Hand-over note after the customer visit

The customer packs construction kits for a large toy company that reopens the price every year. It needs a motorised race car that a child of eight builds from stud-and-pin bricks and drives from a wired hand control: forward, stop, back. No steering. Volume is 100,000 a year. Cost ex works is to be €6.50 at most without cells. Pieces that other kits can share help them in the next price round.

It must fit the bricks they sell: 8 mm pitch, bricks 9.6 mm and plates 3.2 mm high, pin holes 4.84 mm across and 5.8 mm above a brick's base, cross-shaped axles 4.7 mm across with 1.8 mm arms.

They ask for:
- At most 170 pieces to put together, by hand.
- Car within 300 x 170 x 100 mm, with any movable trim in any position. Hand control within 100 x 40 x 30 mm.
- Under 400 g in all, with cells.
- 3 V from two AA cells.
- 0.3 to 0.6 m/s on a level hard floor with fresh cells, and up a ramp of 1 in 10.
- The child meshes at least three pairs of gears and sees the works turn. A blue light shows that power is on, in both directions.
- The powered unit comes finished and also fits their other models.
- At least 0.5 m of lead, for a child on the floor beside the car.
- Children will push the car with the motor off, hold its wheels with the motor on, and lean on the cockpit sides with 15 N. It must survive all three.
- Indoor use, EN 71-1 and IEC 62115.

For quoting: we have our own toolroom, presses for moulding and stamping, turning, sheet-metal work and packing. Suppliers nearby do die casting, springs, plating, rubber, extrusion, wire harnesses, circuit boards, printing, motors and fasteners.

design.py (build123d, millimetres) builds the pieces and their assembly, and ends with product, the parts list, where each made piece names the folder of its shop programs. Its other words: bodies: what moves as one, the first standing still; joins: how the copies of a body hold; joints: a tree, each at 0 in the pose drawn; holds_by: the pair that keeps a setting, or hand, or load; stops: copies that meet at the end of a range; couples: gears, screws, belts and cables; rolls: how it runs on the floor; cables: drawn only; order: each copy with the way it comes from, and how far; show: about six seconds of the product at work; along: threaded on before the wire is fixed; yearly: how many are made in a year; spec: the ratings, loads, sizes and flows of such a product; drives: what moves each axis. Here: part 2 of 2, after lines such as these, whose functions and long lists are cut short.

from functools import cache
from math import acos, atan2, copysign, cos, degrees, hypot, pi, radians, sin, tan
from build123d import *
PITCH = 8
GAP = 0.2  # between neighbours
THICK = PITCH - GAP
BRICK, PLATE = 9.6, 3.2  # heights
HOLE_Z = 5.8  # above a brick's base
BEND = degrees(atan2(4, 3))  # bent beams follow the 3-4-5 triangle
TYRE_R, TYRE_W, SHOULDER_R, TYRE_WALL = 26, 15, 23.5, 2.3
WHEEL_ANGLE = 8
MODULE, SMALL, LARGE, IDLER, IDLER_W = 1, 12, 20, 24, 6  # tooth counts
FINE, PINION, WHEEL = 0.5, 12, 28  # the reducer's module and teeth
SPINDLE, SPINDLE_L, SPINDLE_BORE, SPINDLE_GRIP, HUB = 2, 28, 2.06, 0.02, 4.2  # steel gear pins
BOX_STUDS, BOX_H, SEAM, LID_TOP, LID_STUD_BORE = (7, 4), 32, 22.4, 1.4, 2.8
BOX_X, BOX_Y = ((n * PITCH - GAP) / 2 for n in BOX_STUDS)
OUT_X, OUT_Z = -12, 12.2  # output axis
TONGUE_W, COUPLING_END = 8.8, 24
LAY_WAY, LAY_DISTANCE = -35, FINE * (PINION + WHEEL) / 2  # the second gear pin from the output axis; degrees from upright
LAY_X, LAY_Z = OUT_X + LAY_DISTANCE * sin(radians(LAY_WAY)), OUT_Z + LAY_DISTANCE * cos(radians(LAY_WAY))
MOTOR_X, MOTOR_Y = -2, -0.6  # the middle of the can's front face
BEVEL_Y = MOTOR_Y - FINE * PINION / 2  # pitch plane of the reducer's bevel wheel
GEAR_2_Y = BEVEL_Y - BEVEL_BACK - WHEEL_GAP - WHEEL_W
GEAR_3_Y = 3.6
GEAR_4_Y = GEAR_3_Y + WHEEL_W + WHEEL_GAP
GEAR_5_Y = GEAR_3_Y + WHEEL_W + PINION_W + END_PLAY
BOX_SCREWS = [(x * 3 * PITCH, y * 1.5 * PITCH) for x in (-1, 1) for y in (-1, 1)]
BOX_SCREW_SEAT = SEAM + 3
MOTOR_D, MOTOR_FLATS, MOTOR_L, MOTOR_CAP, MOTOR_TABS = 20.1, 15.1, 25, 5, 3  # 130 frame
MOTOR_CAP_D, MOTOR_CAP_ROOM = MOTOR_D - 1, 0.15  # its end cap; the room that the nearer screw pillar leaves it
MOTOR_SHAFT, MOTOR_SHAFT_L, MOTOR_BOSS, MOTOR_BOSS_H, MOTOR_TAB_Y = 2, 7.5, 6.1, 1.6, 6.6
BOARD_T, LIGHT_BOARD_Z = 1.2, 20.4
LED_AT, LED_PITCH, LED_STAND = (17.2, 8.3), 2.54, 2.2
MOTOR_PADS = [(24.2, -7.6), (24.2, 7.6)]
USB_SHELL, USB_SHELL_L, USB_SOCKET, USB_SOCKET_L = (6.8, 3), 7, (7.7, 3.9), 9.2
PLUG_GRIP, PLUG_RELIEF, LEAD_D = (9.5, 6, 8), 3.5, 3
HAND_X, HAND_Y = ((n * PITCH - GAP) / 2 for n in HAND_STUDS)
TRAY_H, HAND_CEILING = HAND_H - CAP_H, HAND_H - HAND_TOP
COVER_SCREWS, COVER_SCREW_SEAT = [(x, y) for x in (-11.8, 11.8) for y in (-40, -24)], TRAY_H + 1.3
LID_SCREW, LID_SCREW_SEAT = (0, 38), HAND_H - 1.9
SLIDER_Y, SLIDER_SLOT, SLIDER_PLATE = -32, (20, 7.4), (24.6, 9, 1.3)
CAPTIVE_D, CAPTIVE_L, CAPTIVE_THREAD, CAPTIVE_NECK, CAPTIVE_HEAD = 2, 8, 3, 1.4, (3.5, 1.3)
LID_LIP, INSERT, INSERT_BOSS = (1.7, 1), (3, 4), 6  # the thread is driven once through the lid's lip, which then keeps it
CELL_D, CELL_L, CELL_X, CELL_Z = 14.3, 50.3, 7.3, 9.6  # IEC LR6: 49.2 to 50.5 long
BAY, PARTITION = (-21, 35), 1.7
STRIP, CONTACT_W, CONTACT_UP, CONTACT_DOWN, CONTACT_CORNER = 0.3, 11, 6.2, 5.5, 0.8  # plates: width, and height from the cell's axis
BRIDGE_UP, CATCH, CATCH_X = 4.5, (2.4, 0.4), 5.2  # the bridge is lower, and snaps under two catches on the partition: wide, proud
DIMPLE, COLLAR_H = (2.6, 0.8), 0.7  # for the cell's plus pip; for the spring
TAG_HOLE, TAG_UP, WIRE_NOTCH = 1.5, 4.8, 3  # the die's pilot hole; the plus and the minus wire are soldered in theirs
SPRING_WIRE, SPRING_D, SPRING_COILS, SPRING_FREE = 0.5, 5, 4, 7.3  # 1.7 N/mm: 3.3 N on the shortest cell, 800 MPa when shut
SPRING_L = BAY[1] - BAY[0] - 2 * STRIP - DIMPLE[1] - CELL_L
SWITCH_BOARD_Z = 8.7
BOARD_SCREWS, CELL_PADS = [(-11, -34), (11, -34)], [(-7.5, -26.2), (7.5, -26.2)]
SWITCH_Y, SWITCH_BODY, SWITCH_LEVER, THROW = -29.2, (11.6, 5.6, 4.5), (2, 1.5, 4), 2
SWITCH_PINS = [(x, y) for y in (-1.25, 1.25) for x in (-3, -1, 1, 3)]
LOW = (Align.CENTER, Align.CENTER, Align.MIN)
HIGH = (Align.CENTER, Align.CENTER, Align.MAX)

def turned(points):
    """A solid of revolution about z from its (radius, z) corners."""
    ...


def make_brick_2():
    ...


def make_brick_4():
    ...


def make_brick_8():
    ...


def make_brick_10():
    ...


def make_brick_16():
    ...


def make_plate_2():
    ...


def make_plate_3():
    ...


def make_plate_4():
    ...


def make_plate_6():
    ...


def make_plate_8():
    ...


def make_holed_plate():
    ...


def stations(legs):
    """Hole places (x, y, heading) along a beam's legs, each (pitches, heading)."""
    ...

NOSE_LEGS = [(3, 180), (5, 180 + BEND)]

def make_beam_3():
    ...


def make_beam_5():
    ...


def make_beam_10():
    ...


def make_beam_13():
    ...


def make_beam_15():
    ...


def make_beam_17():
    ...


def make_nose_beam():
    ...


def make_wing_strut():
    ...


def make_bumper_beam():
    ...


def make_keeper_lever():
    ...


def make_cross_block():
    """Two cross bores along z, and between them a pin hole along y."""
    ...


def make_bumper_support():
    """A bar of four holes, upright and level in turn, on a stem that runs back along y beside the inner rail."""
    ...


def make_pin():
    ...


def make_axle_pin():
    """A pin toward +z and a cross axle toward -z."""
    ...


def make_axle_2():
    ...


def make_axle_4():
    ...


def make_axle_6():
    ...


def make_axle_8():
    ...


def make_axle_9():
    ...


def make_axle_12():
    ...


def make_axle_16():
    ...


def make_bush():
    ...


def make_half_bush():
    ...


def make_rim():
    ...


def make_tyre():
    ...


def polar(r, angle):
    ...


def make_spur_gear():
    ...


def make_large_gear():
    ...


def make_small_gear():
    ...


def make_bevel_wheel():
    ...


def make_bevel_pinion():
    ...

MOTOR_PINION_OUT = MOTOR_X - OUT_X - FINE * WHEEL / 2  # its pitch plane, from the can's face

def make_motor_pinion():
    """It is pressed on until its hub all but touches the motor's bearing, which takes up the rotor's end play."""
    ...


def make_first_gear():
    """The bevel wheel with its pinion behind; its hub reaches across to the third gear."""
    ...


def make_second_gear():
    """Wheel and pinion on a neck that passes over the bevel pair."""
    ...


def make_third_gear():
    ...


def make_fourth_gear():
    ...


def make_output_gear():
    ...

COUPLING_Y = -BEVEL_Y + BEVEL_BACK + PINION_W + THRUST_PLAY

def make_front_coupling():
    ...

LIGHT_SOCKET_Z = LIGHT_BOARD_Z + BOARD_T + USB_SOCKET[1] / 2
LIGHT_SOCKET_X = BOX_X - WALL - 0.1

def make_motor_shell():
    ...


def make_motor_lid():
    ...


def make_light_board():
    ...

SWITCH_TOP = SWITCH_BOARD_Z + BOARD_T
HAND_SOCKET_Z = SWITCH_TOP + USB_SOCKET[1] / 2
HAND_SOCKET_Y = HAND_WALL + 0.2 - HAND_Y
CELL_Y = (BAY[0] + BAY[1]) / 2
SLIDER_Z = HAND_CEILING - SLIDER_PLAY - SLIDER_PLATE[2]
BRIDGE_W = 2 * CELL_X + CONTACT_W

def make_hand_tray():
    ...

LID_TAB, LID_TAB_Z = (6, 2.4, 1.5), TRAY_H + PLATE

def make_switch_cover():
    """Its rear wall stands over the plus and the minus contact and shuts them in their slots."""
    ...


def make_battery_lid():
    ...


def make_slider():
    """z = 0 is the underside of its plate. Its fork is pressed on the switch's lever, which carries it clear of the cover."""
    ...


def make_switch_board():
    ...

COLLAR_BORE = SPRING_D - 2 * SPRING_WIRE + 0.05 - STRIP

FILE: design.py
def contact(width, up, hole_y, dimple_x=None, collar_x=None):
    """A contact plate: its back lies on z = 0, y is up and the cells' axes lie on y = 0.
    A dimple meets a cell's plus pip; a spring's end coil is crimped on a collar."""
    r, h = DIMPLE[0] / 2, DIMPLE[1]
    with BuildPart() as part:
        with BuildSketch():
            with Locations((0, (up - CONTACT_DOWN) / 2)):
                RectangleRounded(width, up + CONTACT_DOWN, CONTACT_CORNER)
            with Locations((0, hole_y)):
                Circle(TAG_HOLE / 2, mode=Mode.SUBTRACT)
        extrude(amount=STRIP)
        if dimple_x is not None:
            with Locations((dimple_x, 0, STRIP)):
                Cone(r + h, r, h, align=LOW)
            with Locations((dimple_x, 0, 0)):
                Cone(r + h, r, h, align=LOW, mode=Mode.SUBTRACT)
        if collar_x is not None:
            with Locations((collar_x, 0, 0)):
                Cylinder((COLLAR_BORE + STRIP) / 2, STRIP + COLLAR_H, align=LOW)
                Cylinder(COLLAR_BORE / 2, STRIP + COLLAR_H, align=LOW, mode=Mode.SUBTRACT)
    return part.part


def make_cell_contact():
    return contact(CONTACT_W, CONTACT_UP, TAG_UP, dimple_x=0)


def make_minus_contact():
    return contact(CONTACT_W, CONTACT_UP, TAG_UP, collar_x=0)


def make_bridge_contact():
    """It puts the cells in series."""
    return contact(BRIDGE_W, BRIDGE_UP, 0, dimple_x=-CELL_X, collar_x=CELL_X)


def make_cell_spring():
    with BuildPart() as part:
        Cylinder(SPRING_D / 2, SPRING_L, align=LOW)
        Cylinder(SPRING_D / 2 - SPRING_WIRE, SPRING_L, align=LOW, mode=Mode.SUBTRACT)
    return part.part


# ---------------------------------------------------------------- bought parts

def motor_section(width):
    with BuildSketch() as outline:
        Circle(width / 2)
        Rectangle(width + 1, MOTOR_FLATS + width - MOTOR_D, mode=Mode.INTERSECT)
    return outline.sketch


def make_motor_can():
    with BuildPart() as part:
        extrude(motor_section(MOTOR_D), MOTOR_CAP - MOTOR_L)
        fillet(part.faces().sort_by(Axis.Z)[-1].edges(), 0.9)
        extrude(Plane.XY.offset(MOTOR_CAP - MOTOR_L) * motor_section(MOTOR_CAP_D), -MOTOR_CAP)  # end cap
        Cylinder(MOTOR_BOSS / 2, MOTOR_BOSS_H, align=LOW)
        Cylinder(MOTOR_SHAFT / 2 + 0.02, 2 * MOTOR_BOSS_H + 2, mode=Mode.SUBTRACT)
        with Locations((0, 0, -MOTOR_L)):
            Cylinder(MOTOR_BOSS / 2, MOTOR_TABS / 2, align=HIGH)  # rear bearing
        with Locations((-MOTOR_TAB_Y, 0, -MOTOR_L), (MOTOR_TAB_Y, 0, -MOTOR_L)):
            Box(0.4, 2, MOTOR_TABS, align=HIGH)  # terminals
    return part.part


def make_motor_shaft():  # its knurl is left plain
    with BuildPart() as part:
        with Locations((0, 0, -2.5)):
            Cylinder(MOTOR_SHAFT / 2, MOTOR_SHAFT_L + 2.5, align=LOW)
        chamfer(part.edges().group_by(Axis.Z)[-1], 0.2)
    return part.part


def make_gear_pin():
    r = SPINDLE / 2
    return turned([(0, 0), (r - 0.2, 0), (r, 0.2), (r, SPINDLE_L - 0.2), (r - 0.2, SPINDLE_L), (0, SPINDLE_L)])


def make_output_spindle():  # the knurls at its ends are left plain
    return make_gear_pin()


def screw(length):
    """A 2.2 mm pan-head tapping screw with a cross recess."""
    with BuildPart() as part:
        add(turned([(0, -length), (0.2, -length), (1.1, 1.75 - length), (1.1, 0), (2.1, 0), (2.1, 1.05), (1.4, 1.8), (0, 1.8)]))
        with Locations((0, 0, 1.8)):
            Box(2.2, 0.5, 1, align=HIGH, mode=Mode.SUBTRACT)
            Box(0.5, 2.2, 1, align=HIGH, mode=Mode.SUBTRACT)
    return part.part


def make_long_screw():
    return screw(9.5)


def make_short_screw():
    return screw(6.5)


def make_lid_screw():
    """A captive pan-head screw: the neck between head and thread is thinner than the thread's root."""
    r, neck, head, top = CAPTIVE_D / 2, CAPTIVE_NECK / 2, CAPTIVE_HEAD[0] / 2, CAPTIVE_HEAD[1]
    end = CAPTIVE_THREAD - CAPTIVE_L
    with BuildPart() as part:
        add(turned([(0, -CAPTIVE_L), (r - 0.25, -CAPTIVE_L), (r, 0.25 - CAPTIVE_L), (r, end), (neck, end), (neck, 0), (head, 0), (head, top - 0.6), (head - 0.6, top), (0, top)]))
        with Locations((0, 0, top)):
            Box(2, 0.5, 0.8, align=HIGH, mode=Mode.SUBTRACT)
            Box(0.5, 2, 0.8, align=HIGH, mode=Mode.SUBTRACT)
    return part.part


def make_insert():  # its knurl is left plain
    with BuildPart() as part:
        Cylinder(INSERT[0] / 2, INSERT[1], align=HIGH)
        Cylinder(CAPTIVE_D / 2, INSERT[1], align=HIGH, mode=Mode.SUBTRACT)
    return part.part


def make_led():
    with BuildPart() as part:
        Cylinder(1.9, 1, align=LOW)
        Cylinder(1.5, 5.2, align=LOW)
        fillet(part.edges().group_by(Axis.Z)[-1], 1.4)
        with Locations((-LED_PITCH / 2, 0, 0), (LED_PITCH / 2, 0, 0)):
            Box(0.5, 0.5, 4, align=HIGH)
    return part.part


def make_cell():
    r = CELL_D / 2
    return turned([(0, 0), (r - 0.4, 0), (r, 0.5), (r, CELL_L - 1.7), (r - 0.4, CELL_L - 1.2), (2.55, CELL_L - 1.2), (2.55, CELL_L), (0, CELL_L)])


def usb_section(width, height):
    """The keyed outline of mini-USB B."""
    x, y = width / 2, height / 2
    return Polygon((-x, y), (-x, 0), (0.5 - x, -0.5), (0.5 - x, -y), (x - 0.5, -y), (x - 0.5, -0.5), (x, 0), (x, y), align=None, mode=Mode.PRIVATE)


def make_usb_socket():  # contacts, solder feet and locating pegs are left off
    """Its mouth lies on z = 0 and opens toward +z."""
    mouth = usb_section(USB_SHELL[0] - 0.02, USB_SHELL[1] - 0.02)
    with BuildPart() as part:
        Box(*USB_SOCKET, USB_SOCKET_L, align=HIGH)
        extrude(mouth, 6.2, dir=(0, 0, -1), mode=Mode.SUBTRACT)
    return part.part


def make_usb_plug():
    """The grip's front lies on z = 0; the lead leaves toward +z."""
    shell = usb_section(*USB_SHELL)
    with BuildPart() as part:
        with BuildSketch():
            RectangleRounded(*PLUG_GRIP[:2], 1.8)
        extrude(amount=PLUG_GRIP[2])
        chamfer(part.edges().group_by(Axis.Z)[-1], 0.6)
        with Locations((0, 0, PLUG_GRIP[2])):
            Cone(2.3, 1.8, PLUG_RELIEF, align=LOW)
        with Locations([(0, 0, PLUG_GRIP[2] + k * PLUG_RELIEF / 3) for k in (1, 2)]):  # grooves let the sleeve bend
            Cylinder(2.5, 0.4, mode=Mode.SUBTRACT)
            Cylinder(LEAD_D / 2 + 0.15, 0.4)
        extrude(shell, USB_SHELL_L, dir=(0, 0, -1))
    return part.part


def make_switch_body():
    with BuildPart() as part:
        Box(*SWITCH_BODY, align=LOW)
        with Locations((0, 0, SWITCH_BODY[2])):
            Box(SWITCH_LEVER[0] + 2 * THROW, SWITCH_LEVER[1] + 0.2, 1, align=HIGH, mode=Mode.SUBTRACT)
        with Locations(SWITCH_PINS):
            Box(0.6, 0.4, 2.8, align=HIGH)
    return part.part


def make_switch_lever():
    with BuildPart() as part:
        with Locations((0, 0, SWITCH_BODY[2] - 0.95)):
            Box(*SWITCH_LEVER[:2], SWITCH_LEVER[2] + 0.95, align=LOW)
    return part.part


# ---------------------------------------------------------------- the model, in the order in which it is built
# x runs toward the car's left, y toward its rear; y = 0 is the upright side tie. Places are counted in pitches.

AXLE_Z = TYRE_R
WALL_X, RAIL_X = 3.5, 2.5  # side walls; inner rails
FRONT_AXLE_Y, REAR_AXLE_Y, NOSE_Y, BUMPER_Y, STRUT_Y = -13, 4, -10, -18, 5
FRONT_WHEEL_X, REAR_WHEEL_X = 5.5, 7.5
SHAFT_Y, SHAFT_Z, TOP_Z = (-2, 1, REAR_AXLE_Y), 2, 4
SPUR_X, FINAL_X = 2, -1.25  # the idler train and the last pair
WING_Y, WING_Z, WING_X, LOW_WING_Y = 12, 6, -0.5, 8.5
LEVER_Y, LEVER_ANGLE = 2, -24
WING_RANGE, LEVER_RANGE = (-158.8, 2.8), (-5.5, 179.5)  # set by hand, from stop to stop
LEVELS = [AXLE_Z - HOLE_Z + n * PLATE for n in (0, 3, 4, 5, 8, 9, 10, 13)]  # bases of the walls' courses
MOTOR_BOX = Pos(-0.5 * PITCH, -7 * PITCH, LEVELS[1])
HAND_ANGLE = 45
HAND_BOX = Pos(112, 88, 0) * Rot(0, 0, HAND_ANGLE)
SIDES = (-1, 1)
UP, REAR, FRONT, LEFT, RIGHT = (0, 0, 1), (0, 1, 0), (0, -1, 0), (1, 0, 0), (-1, 0, 0)
TRAVEL = 160

COPIES, JOINS, BODIES, STUDDED, ORDER = {}, [], {"frame": []}, [], []


def put(steps, names, way=None, travel=TRAVEL):
    steps.append({"put": names, "from": list(way), "travel": travel} if way else {"put": names})


def copy(piece, place, on=(), how="press", body=None):
    """Enters one more copy of a piece, with the copies that it grips."""
    COPIES.setdefault(piece, []).append(place)
    name = f"{piece}-{len(COPIES[piece])}"
    JOINS.extend([name, other, how] for other in on)
    if body:
        BODIES.setdefault(body, []).append(name)
    return name


def fit(steps, piece, place, way=None, on=(), how="press", body=None):
    name = copy(piece, place, on, how, body)
    put(steps, [name], way)
    return name


def group(steps, name, built, way=None):
    steps.append({"group": name, "steps": built})
    put(steps, ["@" + name], way)


def grid(x, y, z=0):
    return Pos(x * PITCH, y * PITCH, AXLE_Z + z * PITCH)


def across(x, y, z=0, angle=0, side=1):
    """A place whose z axis runs across the car toward side, turned by angle about +x."""
    return grid(x, y, z) * Rot(angle, 0, 0) * Plane.YZ.location * Rot(0 if side > 0 else 180, 0, 0)


def grips(name, x, y, wide, long, base, height=None):
    """Joins a piece to the studs under it, and offers its own to the next course."""
    JOINS.extend([name, other, "press"] for other, ox, oy, ow, ol, top in STUDDED
                 if abs(top - base) < GAP and abs(ox - x) < (ow + wide) / 2 and abs(oy - y) < (ol + long) / 2)
    if height:
        STUDDED.append((name, x, y, wide, long, base + height))


def lay(steps, piece, studs, x, front, base, way=UP, on=()):
    """A brick or plate lengthwise, from front toward the rear."""
    y = front + studs / 2
    name = fit(steps, piece, Pos(x * PITCH, y * PITCH, base) * Rot(0, 0, 90), way, on, "snap")
    grips(name, x, y, 1, studs, base, BRICK if "brick" in piece else PLATE)
    return name


def bridge(piece, studs, front, base):
    """A brick or plate from wall to wall."""
    y = front + studs / 2
    name = fit(ORDER, piece, Pos(0, y * PITCH, base), UP)
    grips(name, 0, y, 8, studs, base, BRICK if "brick" in piece else PLATE)
    return name


def meshing(angle, teeth, toward, mate, back=None):
    """The angle of the mate of a gear that stands at angle. toward: where the mesh lies from the gear; back: from the mate."""
    return (toward + 180 if back is None else back) + 180 / mate - (angle - toward) * teeth / mate


THIRD_ANGLE = meshing(WHEEL_ANGLE, SMALL, 90, LARGE)
IDLER_ANGLE = meshing(THIRD_ANGLE, IDLER, 180, IDLER)
FIRST_ANGLE = meshing(IDLER_ANGLE, IDLER, 180, IDLER)
OUTPUT_ANGLE = meshing(FIRST_ANGLE, LARGE, 180, SMALL, -90)
GEAR_4_ANGLE = meshing(OUTPUT_ANGLE, WHEEL, LAY_WAY, PINION)
GEAR_3_ANGLE = meshing(GEAR_4_ANGLE, WHEEL, LAY_WAY + 180, PINION)
GEAR_2_ANGLE = meshing(GEAR_3_ANGLE, WHEEL, LAY_WAY, PINION)
GEAR_1_ANGLE = meshing(GEAR_2_ANGLE, WHEEL, LAY_WAY + 180, PINION)
ROTOR_ANGLE = meshing(GEAR_1_ANGLE, WHEEL, 90, PINION, 0)


def in_box(x, y, z, angle=0):
    """A place in the motor box whose z axis points to the rear."""
    return MOTOR_BOX * Pos(x, y, z) * Plane.ZX.location * Rot(0, 0, angle)


def build_chassis():
    """Bumper supports, rails and both axles. Gives what later steps are pinned to."""
    centre_y = BUMPER_Y + 2
    first = fit(ORDER, "Cross block", across(-0.5, centre_y))
    ties = [fit(ORDER, "Axle 4", across(0, centre_y + k), LEFT, [first]) for k in SIDES]
    fit(ORDER, "Cross block", across(0.5, centre_y), LEFT, ties)
    held = {}
    for s in SIDES:
        out = (s, 0, 0)
        support = fit(ORDER, "Bumper support", grid(1.5 * s, BUMPER_Y) * Rot(0, 90 - 90 * s, 0), out)
        pins = [fit(ORDER, piece, across(2 * s, y), out, [support], "snap") for piece, y in (("Grey pin", -14), ("Pin", -11))]
        nose_pin = fit(ORDER, "Axle pin", across(2 * s, centre_y, 0, BEND, -s), out, [support], "snap")
        rail = lay(ORDER, "Yellow brick 1x10", 10, RAIL_X * s, -15, LEVELS[0], out, pins)
        post_pin, *pins = [fit(ORDER, "Pin", across(3 * s, y), out, [rail], "snap") for y in (NOSE_Y, -8, -6)]
        if s > 0:
            shaft = fit(ORDER, "Axle 16", across(0, REAR_AXLE_Y, 0, WHEEL_ANGLE), out, body="rear axle")
            fit(ORDER, "Small gear", across(FINAL_X, REAR_AXLE_Y, 0, WHEEL_ANGLE), out, [shaft], body="rear axle")
        held[s] = dict(support=support, nose_pin=nose_pin, post_pin=post_pin, rail=lay(ORDER, "Yellow brick 1x16", 16, WALL_X * s, -9, LEVELS[0], out, pins))
    fit(ORDER, "Axle 12", across(0, FRONT_AXLE_Y, 0, WHEEL_ANGLE), LEFT, body="front axle")
    return held


def build_lower_walls():
    end = []
    cross_brick = fit(end, "Yellow brick 1x8", Pos(0, 7.5 * PITCH, LEVELS[0]))
    grips(cross_brick, 0, 7.5, 8, 1, LEVELS[0], BRICK)
    for s in SIDES:
        lay(end, "Black plate 1x3", 3, WALL_X * s, 5, LEVELS[1])
    group(ORDER, "rear end", end, UP)
    for s in SIDES:
        lay(ORDER, "Black plate 1x8", 8, WALL_X * s, -3, LEVELS[1])
        lay(ORDER, "Yellow plate 1x6", 6, WALL_X * s, -3, LEVELS[2])
        lay(ORDER, "Yellow plate 1x3", 3, WALL_X * s, 3, LEVELS[2])
    bridge("Yellow holed plate", 2, 6, LEVELS[2])


def build_motor_box():
    """It comes ready built: the greased gears are meshed on their pins and laid in the shell together with the motor."""
    works, lay_shaft, motor, board, box = [], [], [], [], []
    output = fit(works, "Output gear", in_box(OUT_X, GEAR_5_Y, OUT_Z, OUTPUT_ANGLE), body="output")
    spindle = fit(works, "Output spindle", in_box(OUT_X, -SPINDLE_L / 2, OUT_Z), FRONT, [output], body="output")
    fit(works, "Third gear", in_box(OUT_X, GEAR_3_Y, OUT_Z, GEAR_3_ANGLE), FRONT, body="gear 3")
    fit(works, "First gear", in_box(OUT_X, BEVEL_Y, OUT_Z, GEAR_1_ANGLE), FRONT, body="gear 1")
    fit(works, "Front coupling", in_box(OUT_X, -COUPLING_Y, OUT_Z, OUTPUT_ANGLE) * Rot(180, 0, 0), FRONT, [spindle], body="output")
    pin = fit(lay_shaft, "Gear pin", in_box(LAY_X, -SPINDLE_L / 2, LAY_Z))
    fit(lay_shaft, "Second gear", in_box(LAY_X, GEAR_2_Y, LAY_Z, GEAR_2_ANGLE), FRONT, body="gear 2")
    fit(lay_shaft, "Fourth gear", in_box(LAY_X, GEAR_4_Y, LAY_Z, GEAR_4_ANGLE), REAR, body="gear 4")
    group(works, "lay shaft", lay_shaft, (LAY_X - OUT_X, 0, LAY_Z - OUT_Z))
    face = MOTOR_BOX * Plane((MOTOR_X, MOTOR_Y, OUT_Z), x_dir=FRONT, z_dir=RIGHT).location
    can, shaft = copy("Motor can", face), copy("Motor shaft", face, body="rotor")
    put(motor, [can, shaft])
    fit(motor, "Motor pinion", face * Pos(0, 0, MOTOR_PINION_OUT) * Rot(0, 0, ROTOR_ANGLE), RIGHT, [shaft], body="rotor")
    group(works, "motor", motor, LEFT)
    shell = fit(box, "Motor shell", MOTOR_BOX)
    JOINS.append([can, shell, "press"])
    group(box, "works", works, UP)
    laminate = fit(board, "Light board", MOTOR_BOX * Pos(0, 0, LIGHT_BOARD_Z), on=[shell])
    fit(board, "USB socket", MOTOR_BOX * Pos(LIGHT_SOCKET_X, 0, LIGHT_SOCKET_Z) * Plane.YZ.location, UP, [laminate], "solder")
    fit(board, "LED", MOTOR_BOX * Pos(*LED_AT, LIGHT_BOARD_Z + BOARD_T + LED_STAND), UP, [laminate], "solder")
    group(box, "light board", board, UP)
    fit(box, "Motor lid", MOTOR_BOX, UP)
    put(box, [copy("Long screw", MOTOR_BOX * Pos(x, y, BOX_SCREW_SEAT)) for x, y in BOX_SCREWS], UP)
    grips(shell, -0.5, -7, *BOX_STUDS, LEVELS[1])
    stub = fit(box, "Axle 2", in_box(OUT_X, COUPLING_END, OUT_Z, OUTPUT_ANGLE), REAR, [output], body="output")
    pinion_y = (SHAFT_Y[0] + 7) * PITCH - MODULE * LARGE / 2
    fit(box, "Bevel pinion", in_box(OUT_X, pinion_y, OUT_Z, OUTPUT_ANGLE), REAR, [stub], body="output")
    return box


def build_drive():
    """The three cross shafts between the middle bricks, meshed with the motor box and pressed on with it."""
    drive, bevel_x = [], (-2 * PITCH - MODULE * SMALL / 2) / PITCH
    shafts = [("first shaft", "Axle 8", 0, FIRST_ANGLE, [("Bevel wheel", bevel_x)]),
              ("idler shaft", "Axle 8", 0, IDLER_ANGLE, [("Bush", -2.5)]),
              ("third shaft", "Axle 9", 0.5, THIRD_ANGLE, [("Large gear", FINAL_X), ("Black half bush", -2.75)])]
    for y, (body, piece, middle, angle, others) in zip(SHAFT_Y, shafts):
        steps = []
        shaft = fit(steps, piece, across(middle, y, SHAFT_Z, angle), body=body)
        for name, x in [("Spur gear", SPUR_X), ("Yellow half bush", 2.75), *others]:
            fit(steps, name, across(x, y, SHAFT_Z, angle), LEFT if x > 0 else RIGHT, [shaft], body=body)
        group(drive, body, steps, REAR if drive else None)
    bricks = {s: lay(drive, "Yellow brick 1x10", 10, WALL_X * s, -3, LEVELS[3], (s, 0, 0)) for s in SIDES}
    group(drive, "motor box", build_motor_box(), FRONT)
    group(ORDER, "drive", drive, UP)
    return bricks


def build_upper_walls(held):
    """Gives the lever's friction pin, with the brick that it turns in."""
    bridge("Yellow brick 1x8", 1, 7, LEVELS[3])
    bridge("Yellow holed plate", 2, 6, LEVELS[4])
    tops = {}
    for s in SIDES:
        x = WALL_X * s
        for base in (LEVELS[1], LEVELS[1] + BRICK):
            lay(ORDER, "Black brick 1x2", 2, x, -5, base)
        lay(ORDER, "Yellow plate 1x6", 6, x, -3, LEVELS[4])
        lay(ORDER, "Yellow plate 1x2", 2, x, 4, LEVELS[4])
        lay(ORDER, "Black plate 1x8", 8, x, -5, LEVELS[5])
        lay(ORDER, "Black plate 1x4", 4, x, 4, LEVELS[5])
        lay(ORDER, "Yellow brick 1x4", 4, x, 4, LEVELS[6])
        if s > 0:
            tops[s] = lay(ORDER, "Yellow brick 1x8", 8, x, -5, LEVELS[6])
        else:  # the far brick carries a lever that lies beside the large gear and keeps it from wandering out of mesh
            keeper = []
            tops[s] = lay(keeper, "Yellow brick 1x8", 8, x, -5, LEVELS[6], None)
            pivot = fit(keeper, "Black axle pin", across(-3, LEVER_Y, TOP_Z, LEVER_ANGLE, -1), LEFT, [tops[s]], "snap", "keeper")
            fit(keeper, "Yellow half bush", across(-2.75, LEVER_Y, TOP_Z, LEVER_ANGLE), LEFT, [pivot], body="keeper")
            fit(keeper, "Keeper lever", across(-2.25, LEVER_Y, TOP_Z, LEVER_ANGLE), LEFT, [pivot], body="keeper")
            group(ORDER, "keeper", keeper, UP)
    bridge("Black holed plate", 2, -3, LEVELS[7])
    pins, rail_z = [], LEVELS[7] + THICK / 2
    for s in SIDES:
        out = (s, 0, 0)
        rail = fit(ORDER, "Black beam 10", Pos(WALL_X * s * PITCH, (LOW_WING_Y - 9) * PITCH, rail_z) * Rot(0, 0, 90), UP)
        grips(rail, WALL_X * s, LOW_WING_Y - 4.5, 1, 10, LEVELS[7])
        pins.append(fit(ORDER, "Pin", Pos(WALL_X * s * PITCH, LOW_WING_Y * PITCH, rail_z + PITCH / 2), UP, [rail], "snap"))
        ends = [fit(ORDER, "Pin", across(4 * s, 0, z), out, [wall], "snap") for z, wall in ((0, held[s]["rail"]), (TOP_Z, tops[s]))]
        fit(ORDER, "Yellow beam 5", across(4.5 * s, 0, 0, 90), out, ends, "snap")
    fit(ORDER, "Yellow beam 10", Pos(-4.5 * PITCH, LOW_WING_Y * PITCH, rail_z + PITCH), UP, pins, "snap")
    return [pivot, tops[-1]]


def build_nose(held):
    y, z, _ = stations(NOSE_LEGS)[5]
    low_y, low_z = NOSE_Y + y / PITCH, TOP_Z + z / PITCH
    far = fit(ORDER, "Nose beam", across(-RAIL_X, NOSE_Y, TOP_Z), RIGHT, [held[-1]["nose_pin"]])
    upper = fit(ORDER, "Axle 8", across(0, NOSE_Y, TOP_Z), LEFT, [far])
    lower = fit(ORDER, "Axle 6", across(0, low_y, low_z, BEND), LEFT, [far])
    for s in SIDES:
        fit(ORDER, "Bush", across(1.5 * s, NOSE_Y, TOP_Z), LEFT, [upper])
        fit(ORDER, "Bush", across(1.5 * s, low_y, low_z, BEND), LEFT, [lower])
    fit(ORDER, "Nose beam", across(RAIL_X, NOSE_Y, TOP_Z), LEFT, [held[1]["nose_pin"], upper, lower])
    for s in SIDES:
        fit(ORDER, "Yellow beam 5", across(WALL_X * s, NOSE_Y, 0, 90), (s, 0, 0), [held[s]["post_pin"]], "snap")


def build_bumper(held):
    for s in SIDES:
        inner = fit(ORDER, "Axle pin", grid(0.5 * s, BUMPER_Y, 0.5) * Rot(180, 0, 0), UP, [held[s]["support"]], "snap")
        outer = fit(ORDER, "Pin", grid(2.5 * s, BUMPER_Y, 0.5), UP, [held[s]["support"]], "snap")
        bumper = fit(ORDER, "Bumper beam", grid(0.5 * s, BUMPER_Y, 1) * Rot(0, 90 - 90 * s, 0), UP, [outer], "snap")
        JOINS.append([bumper, inner, "press"])


def build_wing(bricks):
    """The wing tilts on two friction pins. Gives one of them, with the block that it turns in."""
    wing, pins, pivots = [], {-1: [], 0: [], 1: []}, {}
    for s in SIDES:
        bracket = []
        beam_3 = fit(bracket, "Black beam 3", grid(2.5 * s, WING_Y - 1, WING_Z) * Rot(0, 0, 90), body="wing")
        for k in pins:
            pins[k].append(fit(bracket, "Pin", grid(2.5 * s, WING_Y + k, WING_Z + 0.5), UP, [beam_3], "snap", "wing"))
        group(wing, f"wing bracket {s + 2}", bracket, (s, 0, 0) if wing else None)
        hinge = []
        cross_block = fit(hinge, "Cross block", grid(3.5 * s, WING_Y, WING_Z) * Rot(0, 0, 90), body="wing")
        for k in SIDES:
            pins[k].append(fit(hinge, "Axle pin", grid(3.5 * s, WING_Y + k, WING_Z + 0.5), UP, [cross_block], body="wing"))
        pivots[s] = fit(hinge, "Axle pin", across(4 * s, WING_Y, WING_Z, 0, -s), (s, 0, 0), [cross_block], "snap")
        group(wing, f"wing hinge {s + 2}", hinge, (s, 0, 0))
    for k, holes in zip(pins, (13, 15, 17)):
        fit(wing, f"Yellow beam {holes}", grid(WING_X - (holes - 1) / 2, WING_Y + k, WING_Z + 1), UP, pins[k], "snap", "wing")
    for s in SIDES:
        out = (s, 0, 0)
        keyed = fit(ORDER, "Axle pin", across(4 * s, STRUT_Y, SHAFT_Z, 0, -s), out, [bricks[s]], "snap")
        pin = fit(ORDER, "Pin", across(4 * s, STRUT_Y + 1, SHAFT_Z), out, [bricks[s]], "snap")
        if s > 0:
            group(ORDER, "wing", wing, LEFT)
        strut = fit(ORDER, "Wing strut", across(4.5 * s, STRUT_Y, SHAFT_Z), out, [keyed, pivots[s]])
        JOINS.append([strut, pin, "snap"])
    return [pivots[1], cross_block]


def build_wheels():
    for body, shaft, y, wall, wheel_x in (("front axle", "Axle 12-1", FRONT_AXLE_Y, RAIL_X, FRONT_WHEEL_X), ("rear axle", "Axle 16-1", REAR_AXLE_Y, WALL_X, REAR_WHEEL_X)):
        for s in SIDES:
            out, wheel = (s, 0, 0), []
            for k in range(1, round(wheel_x - wall)):
                fit(ORDER, "Bush", across((wall + k) * s, y, 0, WHEEL_ANGLE), out, [shaft], body=body)
            place = across(wheel_x * s, y, 0, WHEEL_ANGLE, s)
            rim = fit(wheel, "Rim", place, on=[shaft], body=body)
            fit(wheel, "Tyre", place, out, [rim], body=body)
            group(ORDER, f"{body} wheel {s + 2}", wheel, out)


def build_hand_box():
    box, board = [], []
    tray = fit(box, "Hand tray", HAND_BOX)
    fit(box, "Insert", HAND_BOX * Pos(*LID_SCREW, TRAY_H), UP, [tray])
    front, rear = (HAND_BOX * Plane((0, y, CELL_Z), x_dir=(-inward, 0, 0), z_dir=(0, inward, 0)).location for y, inward in zip(BAY, (1, -1)))
    fit(box, "Cell contact", front * Pos(-CELL_X, 0, 0), UP)
    for name, place, spring_x, catch in (("Minus contact", front * Pos(CELL_X, 0, 0), 0, []), ("Bridge contact", rear, CELL_X, [tray])):
        sprung = []
        sheet = fit(sprung, name, place, on=catch, how="snap")
        fit(sprung, "Cell spring", place * Pos(spring_x, 0, STRIP), Plane(place).z_dir, [sheet], "crimp")
        group(box, name.lower(), sprung, UP)
    laminate = fit(board, "Switch board", HAND_BOX * Pos(0, 0, SWITCH_BOARD_Z))
    fit(board, "USB socket", HAND_BOX * Pos(0, HAND_SOCKET_Y, HAND_SOCKET_Z) * Rot(90, 0, 0), UP, [laminate], "solder")
    seat = HAND_BOX * Pos(0, SWITCH_Y, SWITCH_TOP)
    lever = copy("Switch lever", seat, body="switch")
    put(board, [copy("Switch body", seat, [laminate], "solder"), lever], UP)
    group(box, "switch board", board, UP)
    put(box, [copy("Short screw", HAND_BOX * Pos(x, y, SWITCH_TOP)) for x, y in BOARD_SCREWS], UP)
    fit(box, "Slider", HAND_BOX * Pos(0, SLIDER_Y, SLIDER_Z), UP, [lever], body="switch")
    fit(box, "Switch cover", HAND_BOX, UP)
    put(box, [copy("Short screw", HAND_BOX * Pos(x, y, COVER_SCREW_SEAT)) for x, y in COVER_SCREWS], UP)
    for s in SIDES:
        fit(box, "Cell", HAND_BOX * Pos(s * CELL_X, CELL_Y + s * (CELL_L + DIMPLE[1] - SPRING_L) / 2, CELL_Z) * Rot(90 * s, 0, 0), UP)
    back = Vector(*polar(LID_TAB[1] + 0.3, radians(HAND_ANGLE + 90)))
    box.append({"put": [copy("Battery lid", HAND_BOX)], "path": [list(back), [0, 0, 40]]})
    fit(box, "Lid screw", HAND_BOX * Pos(*LID_SCREW, LID_SCREW_SEAT), UP)
    group(ORDER, "hand box", box, UP)


HAND_WAY = (*polar(1, radians(HAND_ANGLE - 90)), 0)
CAR_PLUG = MOTOR_BOX * Pos(BOX_X + 0.05, 0, LIGHT_SOCKET_Z) * Plane.YZ.location
HAND_PLUG = HAND_BOX * Pos(0, -HAND_Y - 0.05, HAND_SOCKET_Z) * Rot(90, 0, 0)

HELD = build_chassis()
build_lower_walls()
MIDDLE_BRICKS = build_drive()
LEVER_PIVOT = build_upper_walls(HELD)
build_nose(HELD)
WING_PIVOT = build_wing(MIDDLE_BRICKS)
build_wheels()
build_bumper(HELD)
build_hand_box()
fit(ORDER, "USB plug", CAR_PLUG, LEFT, ["USB socket-1"])
fit(ORDER, "USB plug", HAND_PLUG, HAND_WAY, ["USB socket-2"])


def placed(name, make):
    piece = make()
    return [place * piece for place in COPIES[name]]


if __name__ == "__main__":
    assembly = Compound(children=[
        *placed("Yellow brick 1x16", make_brick_16),  # Yellow brick 1x16
        *placed("Yellow brick 1x10", make_brick_10),  # Yellow brick 1x10
        *placed("Yellow brick 1x8", make_brick_8),  # Yellow brick 1x8
        *placed("Yellow brick 1x4", make_brick_4),  # Yellow brick 1x4
        *placed("Black brick 1x2", make_brick_2),  # Black brick 1x2
        *placed("Black plate 1x8", make_plate_8),  # Black plate 1x8
        *placed("Yellow plate 1x6", make_plate_6),  # Yellow plate 1x6
        *placed("Black plate 1x4", make_plate_4),  # Black plate 1x4
        *placed("Black plate 1x3", make_plate_3),  # Black plate 1x3
        *placed("Yellow plate 1x3", make_plate_3),  # Yellow plate 1x3
        *placed("Yellow plate 1x2", make_plate_2),  # Yellow plate 1x2
        *placed("Black holed plate", make_holed_plate),  # Black holed plate
        *placed("Yellow holed plate", make_holed_plate),  # Yellow holed plate

        *placed("Black beam 3", make_beam_3),  # Black beam 3
        *placed("Yellow beam 5", make_beam_5),  # Yellow beam 5
        *placed("Black beam 10", make_beam_10),  # Black beam 10
        *placed("Yellow beam 10", make_beam_10),  # Yellow beam 10
        *placed("Yellow beam 13", make_beam_13),  # Yellow beam 13
        *placed("Yellow beam 15", make_beam_15),  # Yellow beam 15
        *placed("Yellow beam 17", make_beam_17),  # Yellow beam 17
        *placed("Nose beam", make_nose_beam),  # Nose beam
        *placed("Wing strut", make_wing_strut),  # Wing strut
        *placed("Bumper beam", make_bumper_beam),  # Bumper beam
        *placed("Bumper support", make_bumper_support),  # Bumper support
        *placed("Cross block", make_cross_block),  # Cross block
        *placed("Keeper lever", make_keeper_lever),  # Keeper lever
        *placed("Pin", make_pin),  # Pin
        *placed("Grey pin", make_pin),  # Grey pin
        *placed("Axle pin", make_axle_pin),  # Axle pin
        *placed("Black axle pin", make_axle_pin),  # Black axle pin
        *placed("Axle 2", make_axle_2),  # Axle 2
        *placed("Axle 4", make_axle_4),  # Axle 4
        *placed("Axle 6", make_axle_6),  # Axle 6
        *placed("Axle 8", make_axle_8),  # Axle 8
        *placed("Axle 9", make_axle_9),  # Axle 9
        *placed("Axle 12", make_axle_12),  # Axle 12
        *placed("Axle 16", make_axle_16),  # Axle 16
        *placed("Bush", make_bush),  # Bush
        *placed("Yellow half bush", make_half_bush),  # Yellow half bush
        *placed("Black half bush", make_half_bush),  # Black half bush
        *placed("Rim", make_rim),  # Rim
        *placed("Tyre", make_tyre),  # Tyre
        *placed("Spur gear", make_spur_gear),  # Spur gear
        *placed("Large gear", make_large_gear),  # Large gear
        *placed("Small gear", make_small_gear),  # Small gear
        *placed("Bevel wheel", make_bevel_wheel),  # Bevel wheel
        *placed("Bevel pinion", make_bevel_pinion),  # Bevel pinion
        *placed("Motor pinion", make_motor_pinion),  # Motor pinion
        *placed("First gear", make_first_gear),  # First gear
        *placed("Second gear", make_second_gear),  # Second gear
        *placed("Third gear", make_third_gear),  # Third gear
        *placed("Fourth gear", make_fourth_gear),  # Fourth gear
        *placed("Output gear", make_output_gear),  # Output gear
        *placed("Motor shell", make_motor_shell),  # Motor shell
        *placed("Motor lid", make_motor_lid),  # Motor lid
        *placed("Front coupling", make_front_coupling),  # Front coupling
        *placed("Hand tray", make_hand_tray),  # Hand tray
        *placed("Switch cover", make_switch_cover),  # Switch cover
        *placed("Battery lid", make_battery_lid),  # Battery lid
        *placed("Slider", make_slider),  # Slider
        *placed("Cell contact", make_cell_contact),  # Cell contact
        *placed("Minus contact", make_minus_contact),  # Minus contact
        *placed("Bridge contact", make_bridge_contact),  # Bridge contact
        *placed("Cell spring", make_cell_spring),  # Cell spring
        *placed("Light board", make_light_board),  # Light board
        *placed("Switch board", make_switch_board),  # Switch board
        *placed("Motor can", make_motor_can),  # Motor can
        *placed("Motor shaft", make_motor_shaft),  # Motor shaft
        *placed("Gear pin", make_gear_pin),  # Gear pin
        *placed("Output spindle", make_output_spindle),  # Output spindle
        *placed("Long screw", make_long_screw),  # Long screw
        *placed("Short screw", make_short_screw),  # Short screw
        *placed("Lid screw", make_lid_screw),  # Lid screw
        *placed("Insert", make_insert),  # Insert
        *placed("LED", make_led),  # LED
        *placed("Cell", make_cell),  # Cell
        *placed("USB socket", make_usb_socket),  # USB socket
        *placed("USB plug", make_usb_plug),  # USB plug
        *placed("Switch body", make_switch_body),  # Switch body
        *placed("Switch lever", make_switch_lever),  # Switch lever
    ])

YELLOW, BLACK, RED, GREY, DARK, ORANGE, NATURAL = (f"#{c} plastic" for c in ("fbc90c", "171617", "d8281e", "b9bbbd", "4b4d50", "f26a10", "ecebe4"))
ABS, POM = "ABS", "acetal (POM)"
MOTOR = "small brushed DC motor 130, 3 V, 12000 rpm, short knurled shaft"
SWITCH = "slide switch DP3T, each wiper joins two neighbouring pins, break before make, 3 positions with detents, 2 mm travel, 2.5 A 6 V"


def made(folder, material, finish, **more):
    return {"folder": folder, "material": material, "finish": finish, **more}


def point(place, *at):
    return [round(v, 2) for v in (place * Pos(*at)).position]


def hinge(body, at, axis, **more):
    return {"name": body, "type": "hinge", "on": "frame", "moves": body, "at": at, "axis": list(axis), **more}


def gears(follows, drive, teeth, driving_teeth, between):
    return {"follows": follows, "drive": drive, "ratio": -driving_teeth / teeth, "between": between}


def wire(colour, place, points):
    return {"d": 0.9, "finish": f"{colour} plastic", "through": [["frame", point(place, *p)] for p in points]}


# Through cells, fuse and lead the motor stalls at 1.4 A and 2.2 N mm; at the 0.5 A that the fuse holds it gives 0.63 N mm.
# Nine meshes, at 90% each, leave 59 and 17 N mm at the rear axle; the car runs at 0.4 m/s.
RATIO = (WHEEL / PINION) ** 5
STALL_NM, RATED_NM, MOTOR_RPM, EFFICIENCY = 0.0022, 0.00063, 12000, 0.9 ** 9
FRESH_CELLS = 1.2  # stall torque on new cells, over the nominal one
LEAD_END = PLUG_GRIP[2] + PLUG_RELIEF
LEAD_OVER_WALL = [(46, -49, 53), (44, -37, 60), (31, -32.5, 66), (20, -35, 56), (19, -36.2, 32), (12, -34, 17), (3, -23, 6)]
LEAD_ON_FLOOR = [(1, 0), (6, 42), (24, 79), (44, 97), (46, 117), (36, 137), (43, 158), (70, 173), (94, 168), (92, 152), (64, 136), (60, 108), (79, 66), (106, 32), (138, 14), (160, 22)]

product = {
    "name": "Motorised brick race car",
    "yearly": 100000,
    "pieces": {
        "Yellow brick 1x16": made("brick_16", ABS, YELLOW),
        "Yellow brick 1x10": made("brick_10", ABS, YELLOW),
        "Yellow brick 1x8": made("brick_8", ABS, YELLOW),
        "Yellow brick 1x4": made("brick_4", ABS, YELLOW),
        "Black brick 1x2": made("brick_2", ABS, BLACK),
        "Black plate 1x8": made("plate_8", ABS, BLACK),
        "Yellow plate 1x6": made("plate_6", ABS, YELLOW),
        "Black plate 1x4": made("plate_4", ABS, BLACK),
        "Black plate 1x3": made("plate_3", ABS, BLACK),
        "Yellow plate 1x3": made("plate_3", ABS, YELLOW),
        "Yellow plate 1x2": made("plate_2", ABS, YELLOW),
        "Black holed plate": made("holed_plate", ABS, BLACK),
        "Yellow holed plate": made("holed_plate", ABS, YELLOW),
        "Black beam 3": made("beam_3", ABS, BLACK),
        "Yellow beam 5": made("beam_5", ABS, YELLOW),
        "Black beam 10": made("beam_10", ABS, BLACK),
        "Yellow beam 10": made("beam_10", ABS, YELLOW),
        "Yellow beam 13": made("beam_13", ABS, YELLOW),
        "Yellow beam 15": made("beam_15", ABS, YELLOW),
        "Yellow beam 17": made("beam_17", ABS, YELLOW),
        "Nose beam": made("nose_beam", ABS, YELLOW),
        "Wing strut": made("wing_strut", ABS, YELLOW),
        "Bumper beam": made("bumper_beam", ABS, BLACK),
        "Bumper support": made("bumper_support", ABS, BLACK),
        "Cross block": made("cross_block", ABS, BLACK),
        "Keeper lever": made("keeper_lever", ABS, YELLOW),
        "Pin": made("pin", POM, BLACK),
        "Grey pin": made("pin", POM, GREY),
        "Axle pin": made("axle_pin", POM, GREY),
        "Black axle pin": made("axle_pin", POM, BLACK),
        "Axle 2": made("axle_2", POM, BLACK),
        "Axle 4": made("axle_4", POM, BLACK),
        "Axle 6": made("axle_6", POM, BLACK),
        "Axle 8": made("axle_8", POM, BLACK),
        "Axle 9": made("axle_9", POM, BLACK),
        "Axle 12": made("axle_12", POM, BLACK),
        "Axle 16": made("axle_16", POM, BLACK),
        "Bush": made("bush", ABS, RED),
        "Yellow half bush": made("half_bush", ABS, YELLOW),
        "Black half bush": made("half_bush", ABS, BLACK),
        "Rim": made("rim", ABS, GREY),
        "Tyre": made("tyre", "TPE", "black rubber"),
        "Spur gear": made("spur_gear", POM, DARK),
        "Large gear": made("large_gear", POM, DARK),
        "Small gear": made("small_gear", POM, DARK),
        "Bevel wheel": made("bevel_wheel", POM, DARK),
        "Bevel pinion": made("bevel_pinion", POM, DARK),
        "Motor pinion": made("motor_pinion", POM, NATURAL),
        "First gear": made("first_gear", POM, NATURAL),
        "Second gear": made("second_gear", POM, NATURAL),
        "Third gear": made("third_gear", POM, NATURAL),
        "Fourth gear": made("fourth_gear", POM, NATURAL),
        "Output gear": made("output_gear", POM, NATURAL),
        "Motor shell": made("motor_shell", "PC", "clear"),
        "Motor lid": made("motor_lid", "PC", "clear"),
        "Front coupling": made("front_coupling", ABS, "clear"),
        "Hand tray": made("hand_tray", ABS, GREY),
        "Switch cover": made("switch_cover", ABS, GREY),
        "Battery lid": made("battery_lid", ABS, GREY),
        "Slider": made("slider", ABS, ORANGE),
        "Cell contact": made("cell_contact", "steel DC01", "nickel"),
        "Minus contact": made("minus_contact", "steel DC01", "nickel"),
        "Bridge contact": made("bridge_contact", "steel DC01", "nickel", flexible=True),
        "Cell spring": made("cell_spring", "spring steel", "nickel"),
        "Light board": made("light_board", "FR4", "green plastic"),
        "Switch board": made("switch_board", "FR4", "green plastic"),
        "Motor can": {"bought": MOTOR, "material": "steel", "finish": "zinc steel", "grams": 16.6},
        "Motor shaft": {"bought": MOTOR, "material": "steel", "finish": "steel", "grams": 0.27},
        "Gear pin": {"bought": f"ISO2338 {SPINDLE}x{SPINDLE_L}"},
        "Output spindle": {"bought": f"hardened steel shaft {SPINDLE} x {SPINDLE_L}, straight knurl 5 long at both ends", "material": "steel", "finish": "steel", "grams": 0.7},
        "Long screw": {"bought": "TAPPING 2.2x9.5"},
        "Short screw": {"bought": "TAPPING 2.2x6.5"},
        "Lid screw": {"bought": f"captive pan-head screw M{CAPTIVE_D} x {CAPTIVE_L}, thread {CAPTIVE_THREAD} long, neck {CAPTIVE_NECK}", "material": "steel", "finish": "zinc steel", "grams": 0.2,
                      "threads": [{"male": True, "d": CAPTIVE_D, "pitch": 0.4, "from": [0, 0, CAPTIVE_THREAD - CAPTIVE_L], "to": [0, 0, -CAPTIVE_L]}]},
        "Insert": {"bought": f"INSERT M{CAPTIVE_D}x{INSERT[1]}"},
        "LED": {"bought": "blue LED, 3 mm, 20 mA", "material": "epoxy", "finish": "#2f9bff plastic", "grams": 0.1},
        "Cell": {"bought": "CELL AA", "grams": 23},
        "USB socket": {"bought": "mini-USB B receptacle, surface mount, 1.8 A a contact", "material": "steel", "finish": "nickel", "grams": 0.6},
        "USB plug": {"bought": "mini-USB B plug, moulded on a 3 mm two-core lead that is wired to contacts 4 and 5, 1.8 A", "material": "PVC", "finish": "white plastic", "grams": 1.5},
        "Switch body": {"bought": SWITCH, "material": "zinc steel", "finish": "zinc steel", "grams": 1},
        "Switch lever": {"bought": SWITCH, "material": POM, "finish": BLACK, "grams": 0.04},
    },
    "bodies": BODIES,
    "joins": JOINS,
    "joints": [
        hinge("rear axle", point(grid(0, REAR_AXLE_Y), 0, 0, 0), LEFT),
        hinge("front axle", point(grid(0, FRONT_AXLE_Y), 0, 0, 0), LEFT),
        *[hinge(body, point(grid(0, y, SHAFT_Z), 0, 0, 0), LEFT) for body, y in zip(("first shaft", "idler shaft", "third shaft"), SHAFT_Y)],
        *[hinge(body, point(MOTOR_BOX, OUT_X, 0, OUT_Z), REAR) for body in ("output", "gear 3", "gear 1")],
        *[hinge(body, point(MOTOR_BOX, LAY_X, 0, LAY_Z), REAR) for body in ("gear 4", "gear 2")],
        hinge("rotor", point(MOTOR_BOX, MOTOR_X, MOTOR_Y, OUT_Z), RIGHT),
        hinge("wing", point(grid(0, WING_Y, WING_Z), 0, 0, 0), LEFT, range=list(WING_RANGE), holds_by=WING_PIVOT),
        hinge("keeper", point(grid(-WALL_X, LEVER_Y, TOP_Z), 0, 0, 0), LEFT, range=list(LEVER_RANGE), holds_by=LEVER_PIVOT),
        {"name": "switch", "type": "slide", "on": "frame", "moves": "switch", "at": point(HAND_BOX, 0, SWITCH_Y, SWITCH_TOP + SWITCH_BODY[2]),
         "axis": [*polar(1, radians(HAND_ANGLE)), 0], "range": [-THROW, THROW], "holds_by": ["Switch lever-1", "Switch body-1"]},
    ],
    "stops": [
        *[{"joint": "switch", "at": s * THROW, "between": ["Switch lever-1", "Switch body-1"]} for s in SIDES],
        {"joint": "wing", "at": WING_RANGE[0], "between": ["Yellow beam 17-1", "Wing strut-1"]},
        {"joint": "wing", "at": WING_RANGE[1], "between": ["Yellow beam 13-1", "Wing strut-1"]},
        {"joint": "keeper", "at": LEVER_RANGE[0], "between": ["Keeper lever-1", "Axle 9-1"]},
        {"joint": "keeper", "at": LEVER_RANGE[1], "between": ["Keeper lever-1", "Black holed plate-1"]},
    ],
    "couples": [
        gears("third shaft", "rear axle", LARGE, SMALL, ["Large gear-1", "Small gear-1"]),
        gears("idler shaft", "third shaft", IDLER, IDLER, ["Spur gear-2", "Spur gear-3"]),
        gears("first shaft", "idler shaft", IDLER, IDLER, ["Spur gear-1", "Spur gear-2"]),
        gears("output", "first shaft", SMALL, LARGE, ["Bevel pinion-1", "Bevel wheel-1"]),
        gears("gear 4", "output", PINION, WHEEL, ["Fourth gear-1", "Output gear-1"]),
        gears("gear 3", "gear 4", PINION, WHEEL, ["Third gear-1", "Fourth gear-1"]),
        gears("gear 2", "gear 3", PINION, WHEEL, ["Second gear-1", "Third gear-1"]),
        gears("gear 1", "gear 2", PINION, WHEEL, ["First gear-1", "Second gear-1"]),
        gears("rotor", "gear 1", PINION, WHEEL, ["Motor pinion-1", "First gear-1"]),
    ],
    "drives": [{"joint": "rear axle", "by": ["Motor can-1", "Motor shaft-1"], "rated": round(RATED_NM * RATIO * EFFICIENCY, 3),
                "peak": round(STALL_NM * RATIO * EFFICIENCY, 3), "speed": round(MOTOR_RPM * 6 / RATIO)}],
    "rolls": {"along": list(FRONT), "wheels": [["front axle", "Tyre-1"], ["rear axle", "Tyre-3"]], "driven_by": "rear axle"},
    # One rail: 3 V from the two AA cells in series, 0.3 A running and 1.4 A stalled. Red and black wires take it from the cell contacts to the
    # switch board: a resettable fuse that holds 0.5 A and trips on a stall, then the reversing switch. Its centre position is the stop: it cuts
    # both poles and leaves the motor open, so that a slowly pushed car turns a free rotor. The white lead's two cores carry the rail to the light board
    # on contacts 4 and 5 of the sockets. A USB charging lead has no core on 4, and 1 to 3 are left open here: no current flows from it in either box.
    # The light board feeds the motor by two wires, and the LED with 9.5 mA from a rectifier and a step-up driver, either way round and
    # down to 1.8 V at the motor (1.05 V a cell). A car that is pushed faster than 0.9 m/s drives its motor as a dynamo into that rectifier,
    # where a 5 W zener holds the rail under 6 V. There are no brakes, encoders or sensors.
    "cables": [
        {"d": LEAD_D, "finish": "white plastic", "through": [
            ["frame", point(CAR_PLUG, 0, 0, LEAD_END), list(LEFT)],
            *[["frame", list(p)] for p in LEAD_OVER_WALL],
            *[["frame", [x, y, LEAD_D / 2 + 0.1]] for x, y in LEAD_ON_FLOOR],
            ["frame", point(HAND_PLUG, 0, 0, LEAD_END), [-v for v in HAND_WAY]]]},
        *[wire(colour, MOTOR_BOX, [(x, y, LIGHT_BOARD_Z), (x + 0.4, y, OUT_Z + 4), (x + 0.8, MOTOR_Y + copysign(MOTOR_TAB_Y, y), OUT_Z + 1)]) for colour, (x, y) in zip(("black", "red"), MOTOR_PADS)],
        *[wire(colour, HAND_BOX, [(x, y, SWITCH_TOP), (x, y + 0.3, SWITCH_TOP + 2.5), (copysign(CELL_X, x), y + 2.4, CELL_Z + TAG_UP), (copysign(CELL_X, x), BAY[0], CELL_Z + TAG_UP)])
          for colour, (x, y) in zip(("black", "red"), CELL_PADS)],
    ],
    "order": ORDER,
    "show": [{"move": {"switch": -THROW}, "seconds": 0.5}, {"light": True, "seconds": 0.2}, {"move": {"rear axle": 540}, "seconds": 2.2, "steady": True},
             {"move": {"switch": THROW}, "seconds": 0.6}, {"move": {"rear axle": 0}, "seconds": 2.2, "steady": True}, {"move": {"switch": 0}, "seconds": 0.3},
             {"light": False, "seconds": 0.1}],
    "spec": {"grams": 310, "volts": 3, "loads": [{"joint": "rear axle", "newton_metres": round(FRESH_CELLS * STALL_NM * RATIO * EFFICIENCY, 3)}]},
}
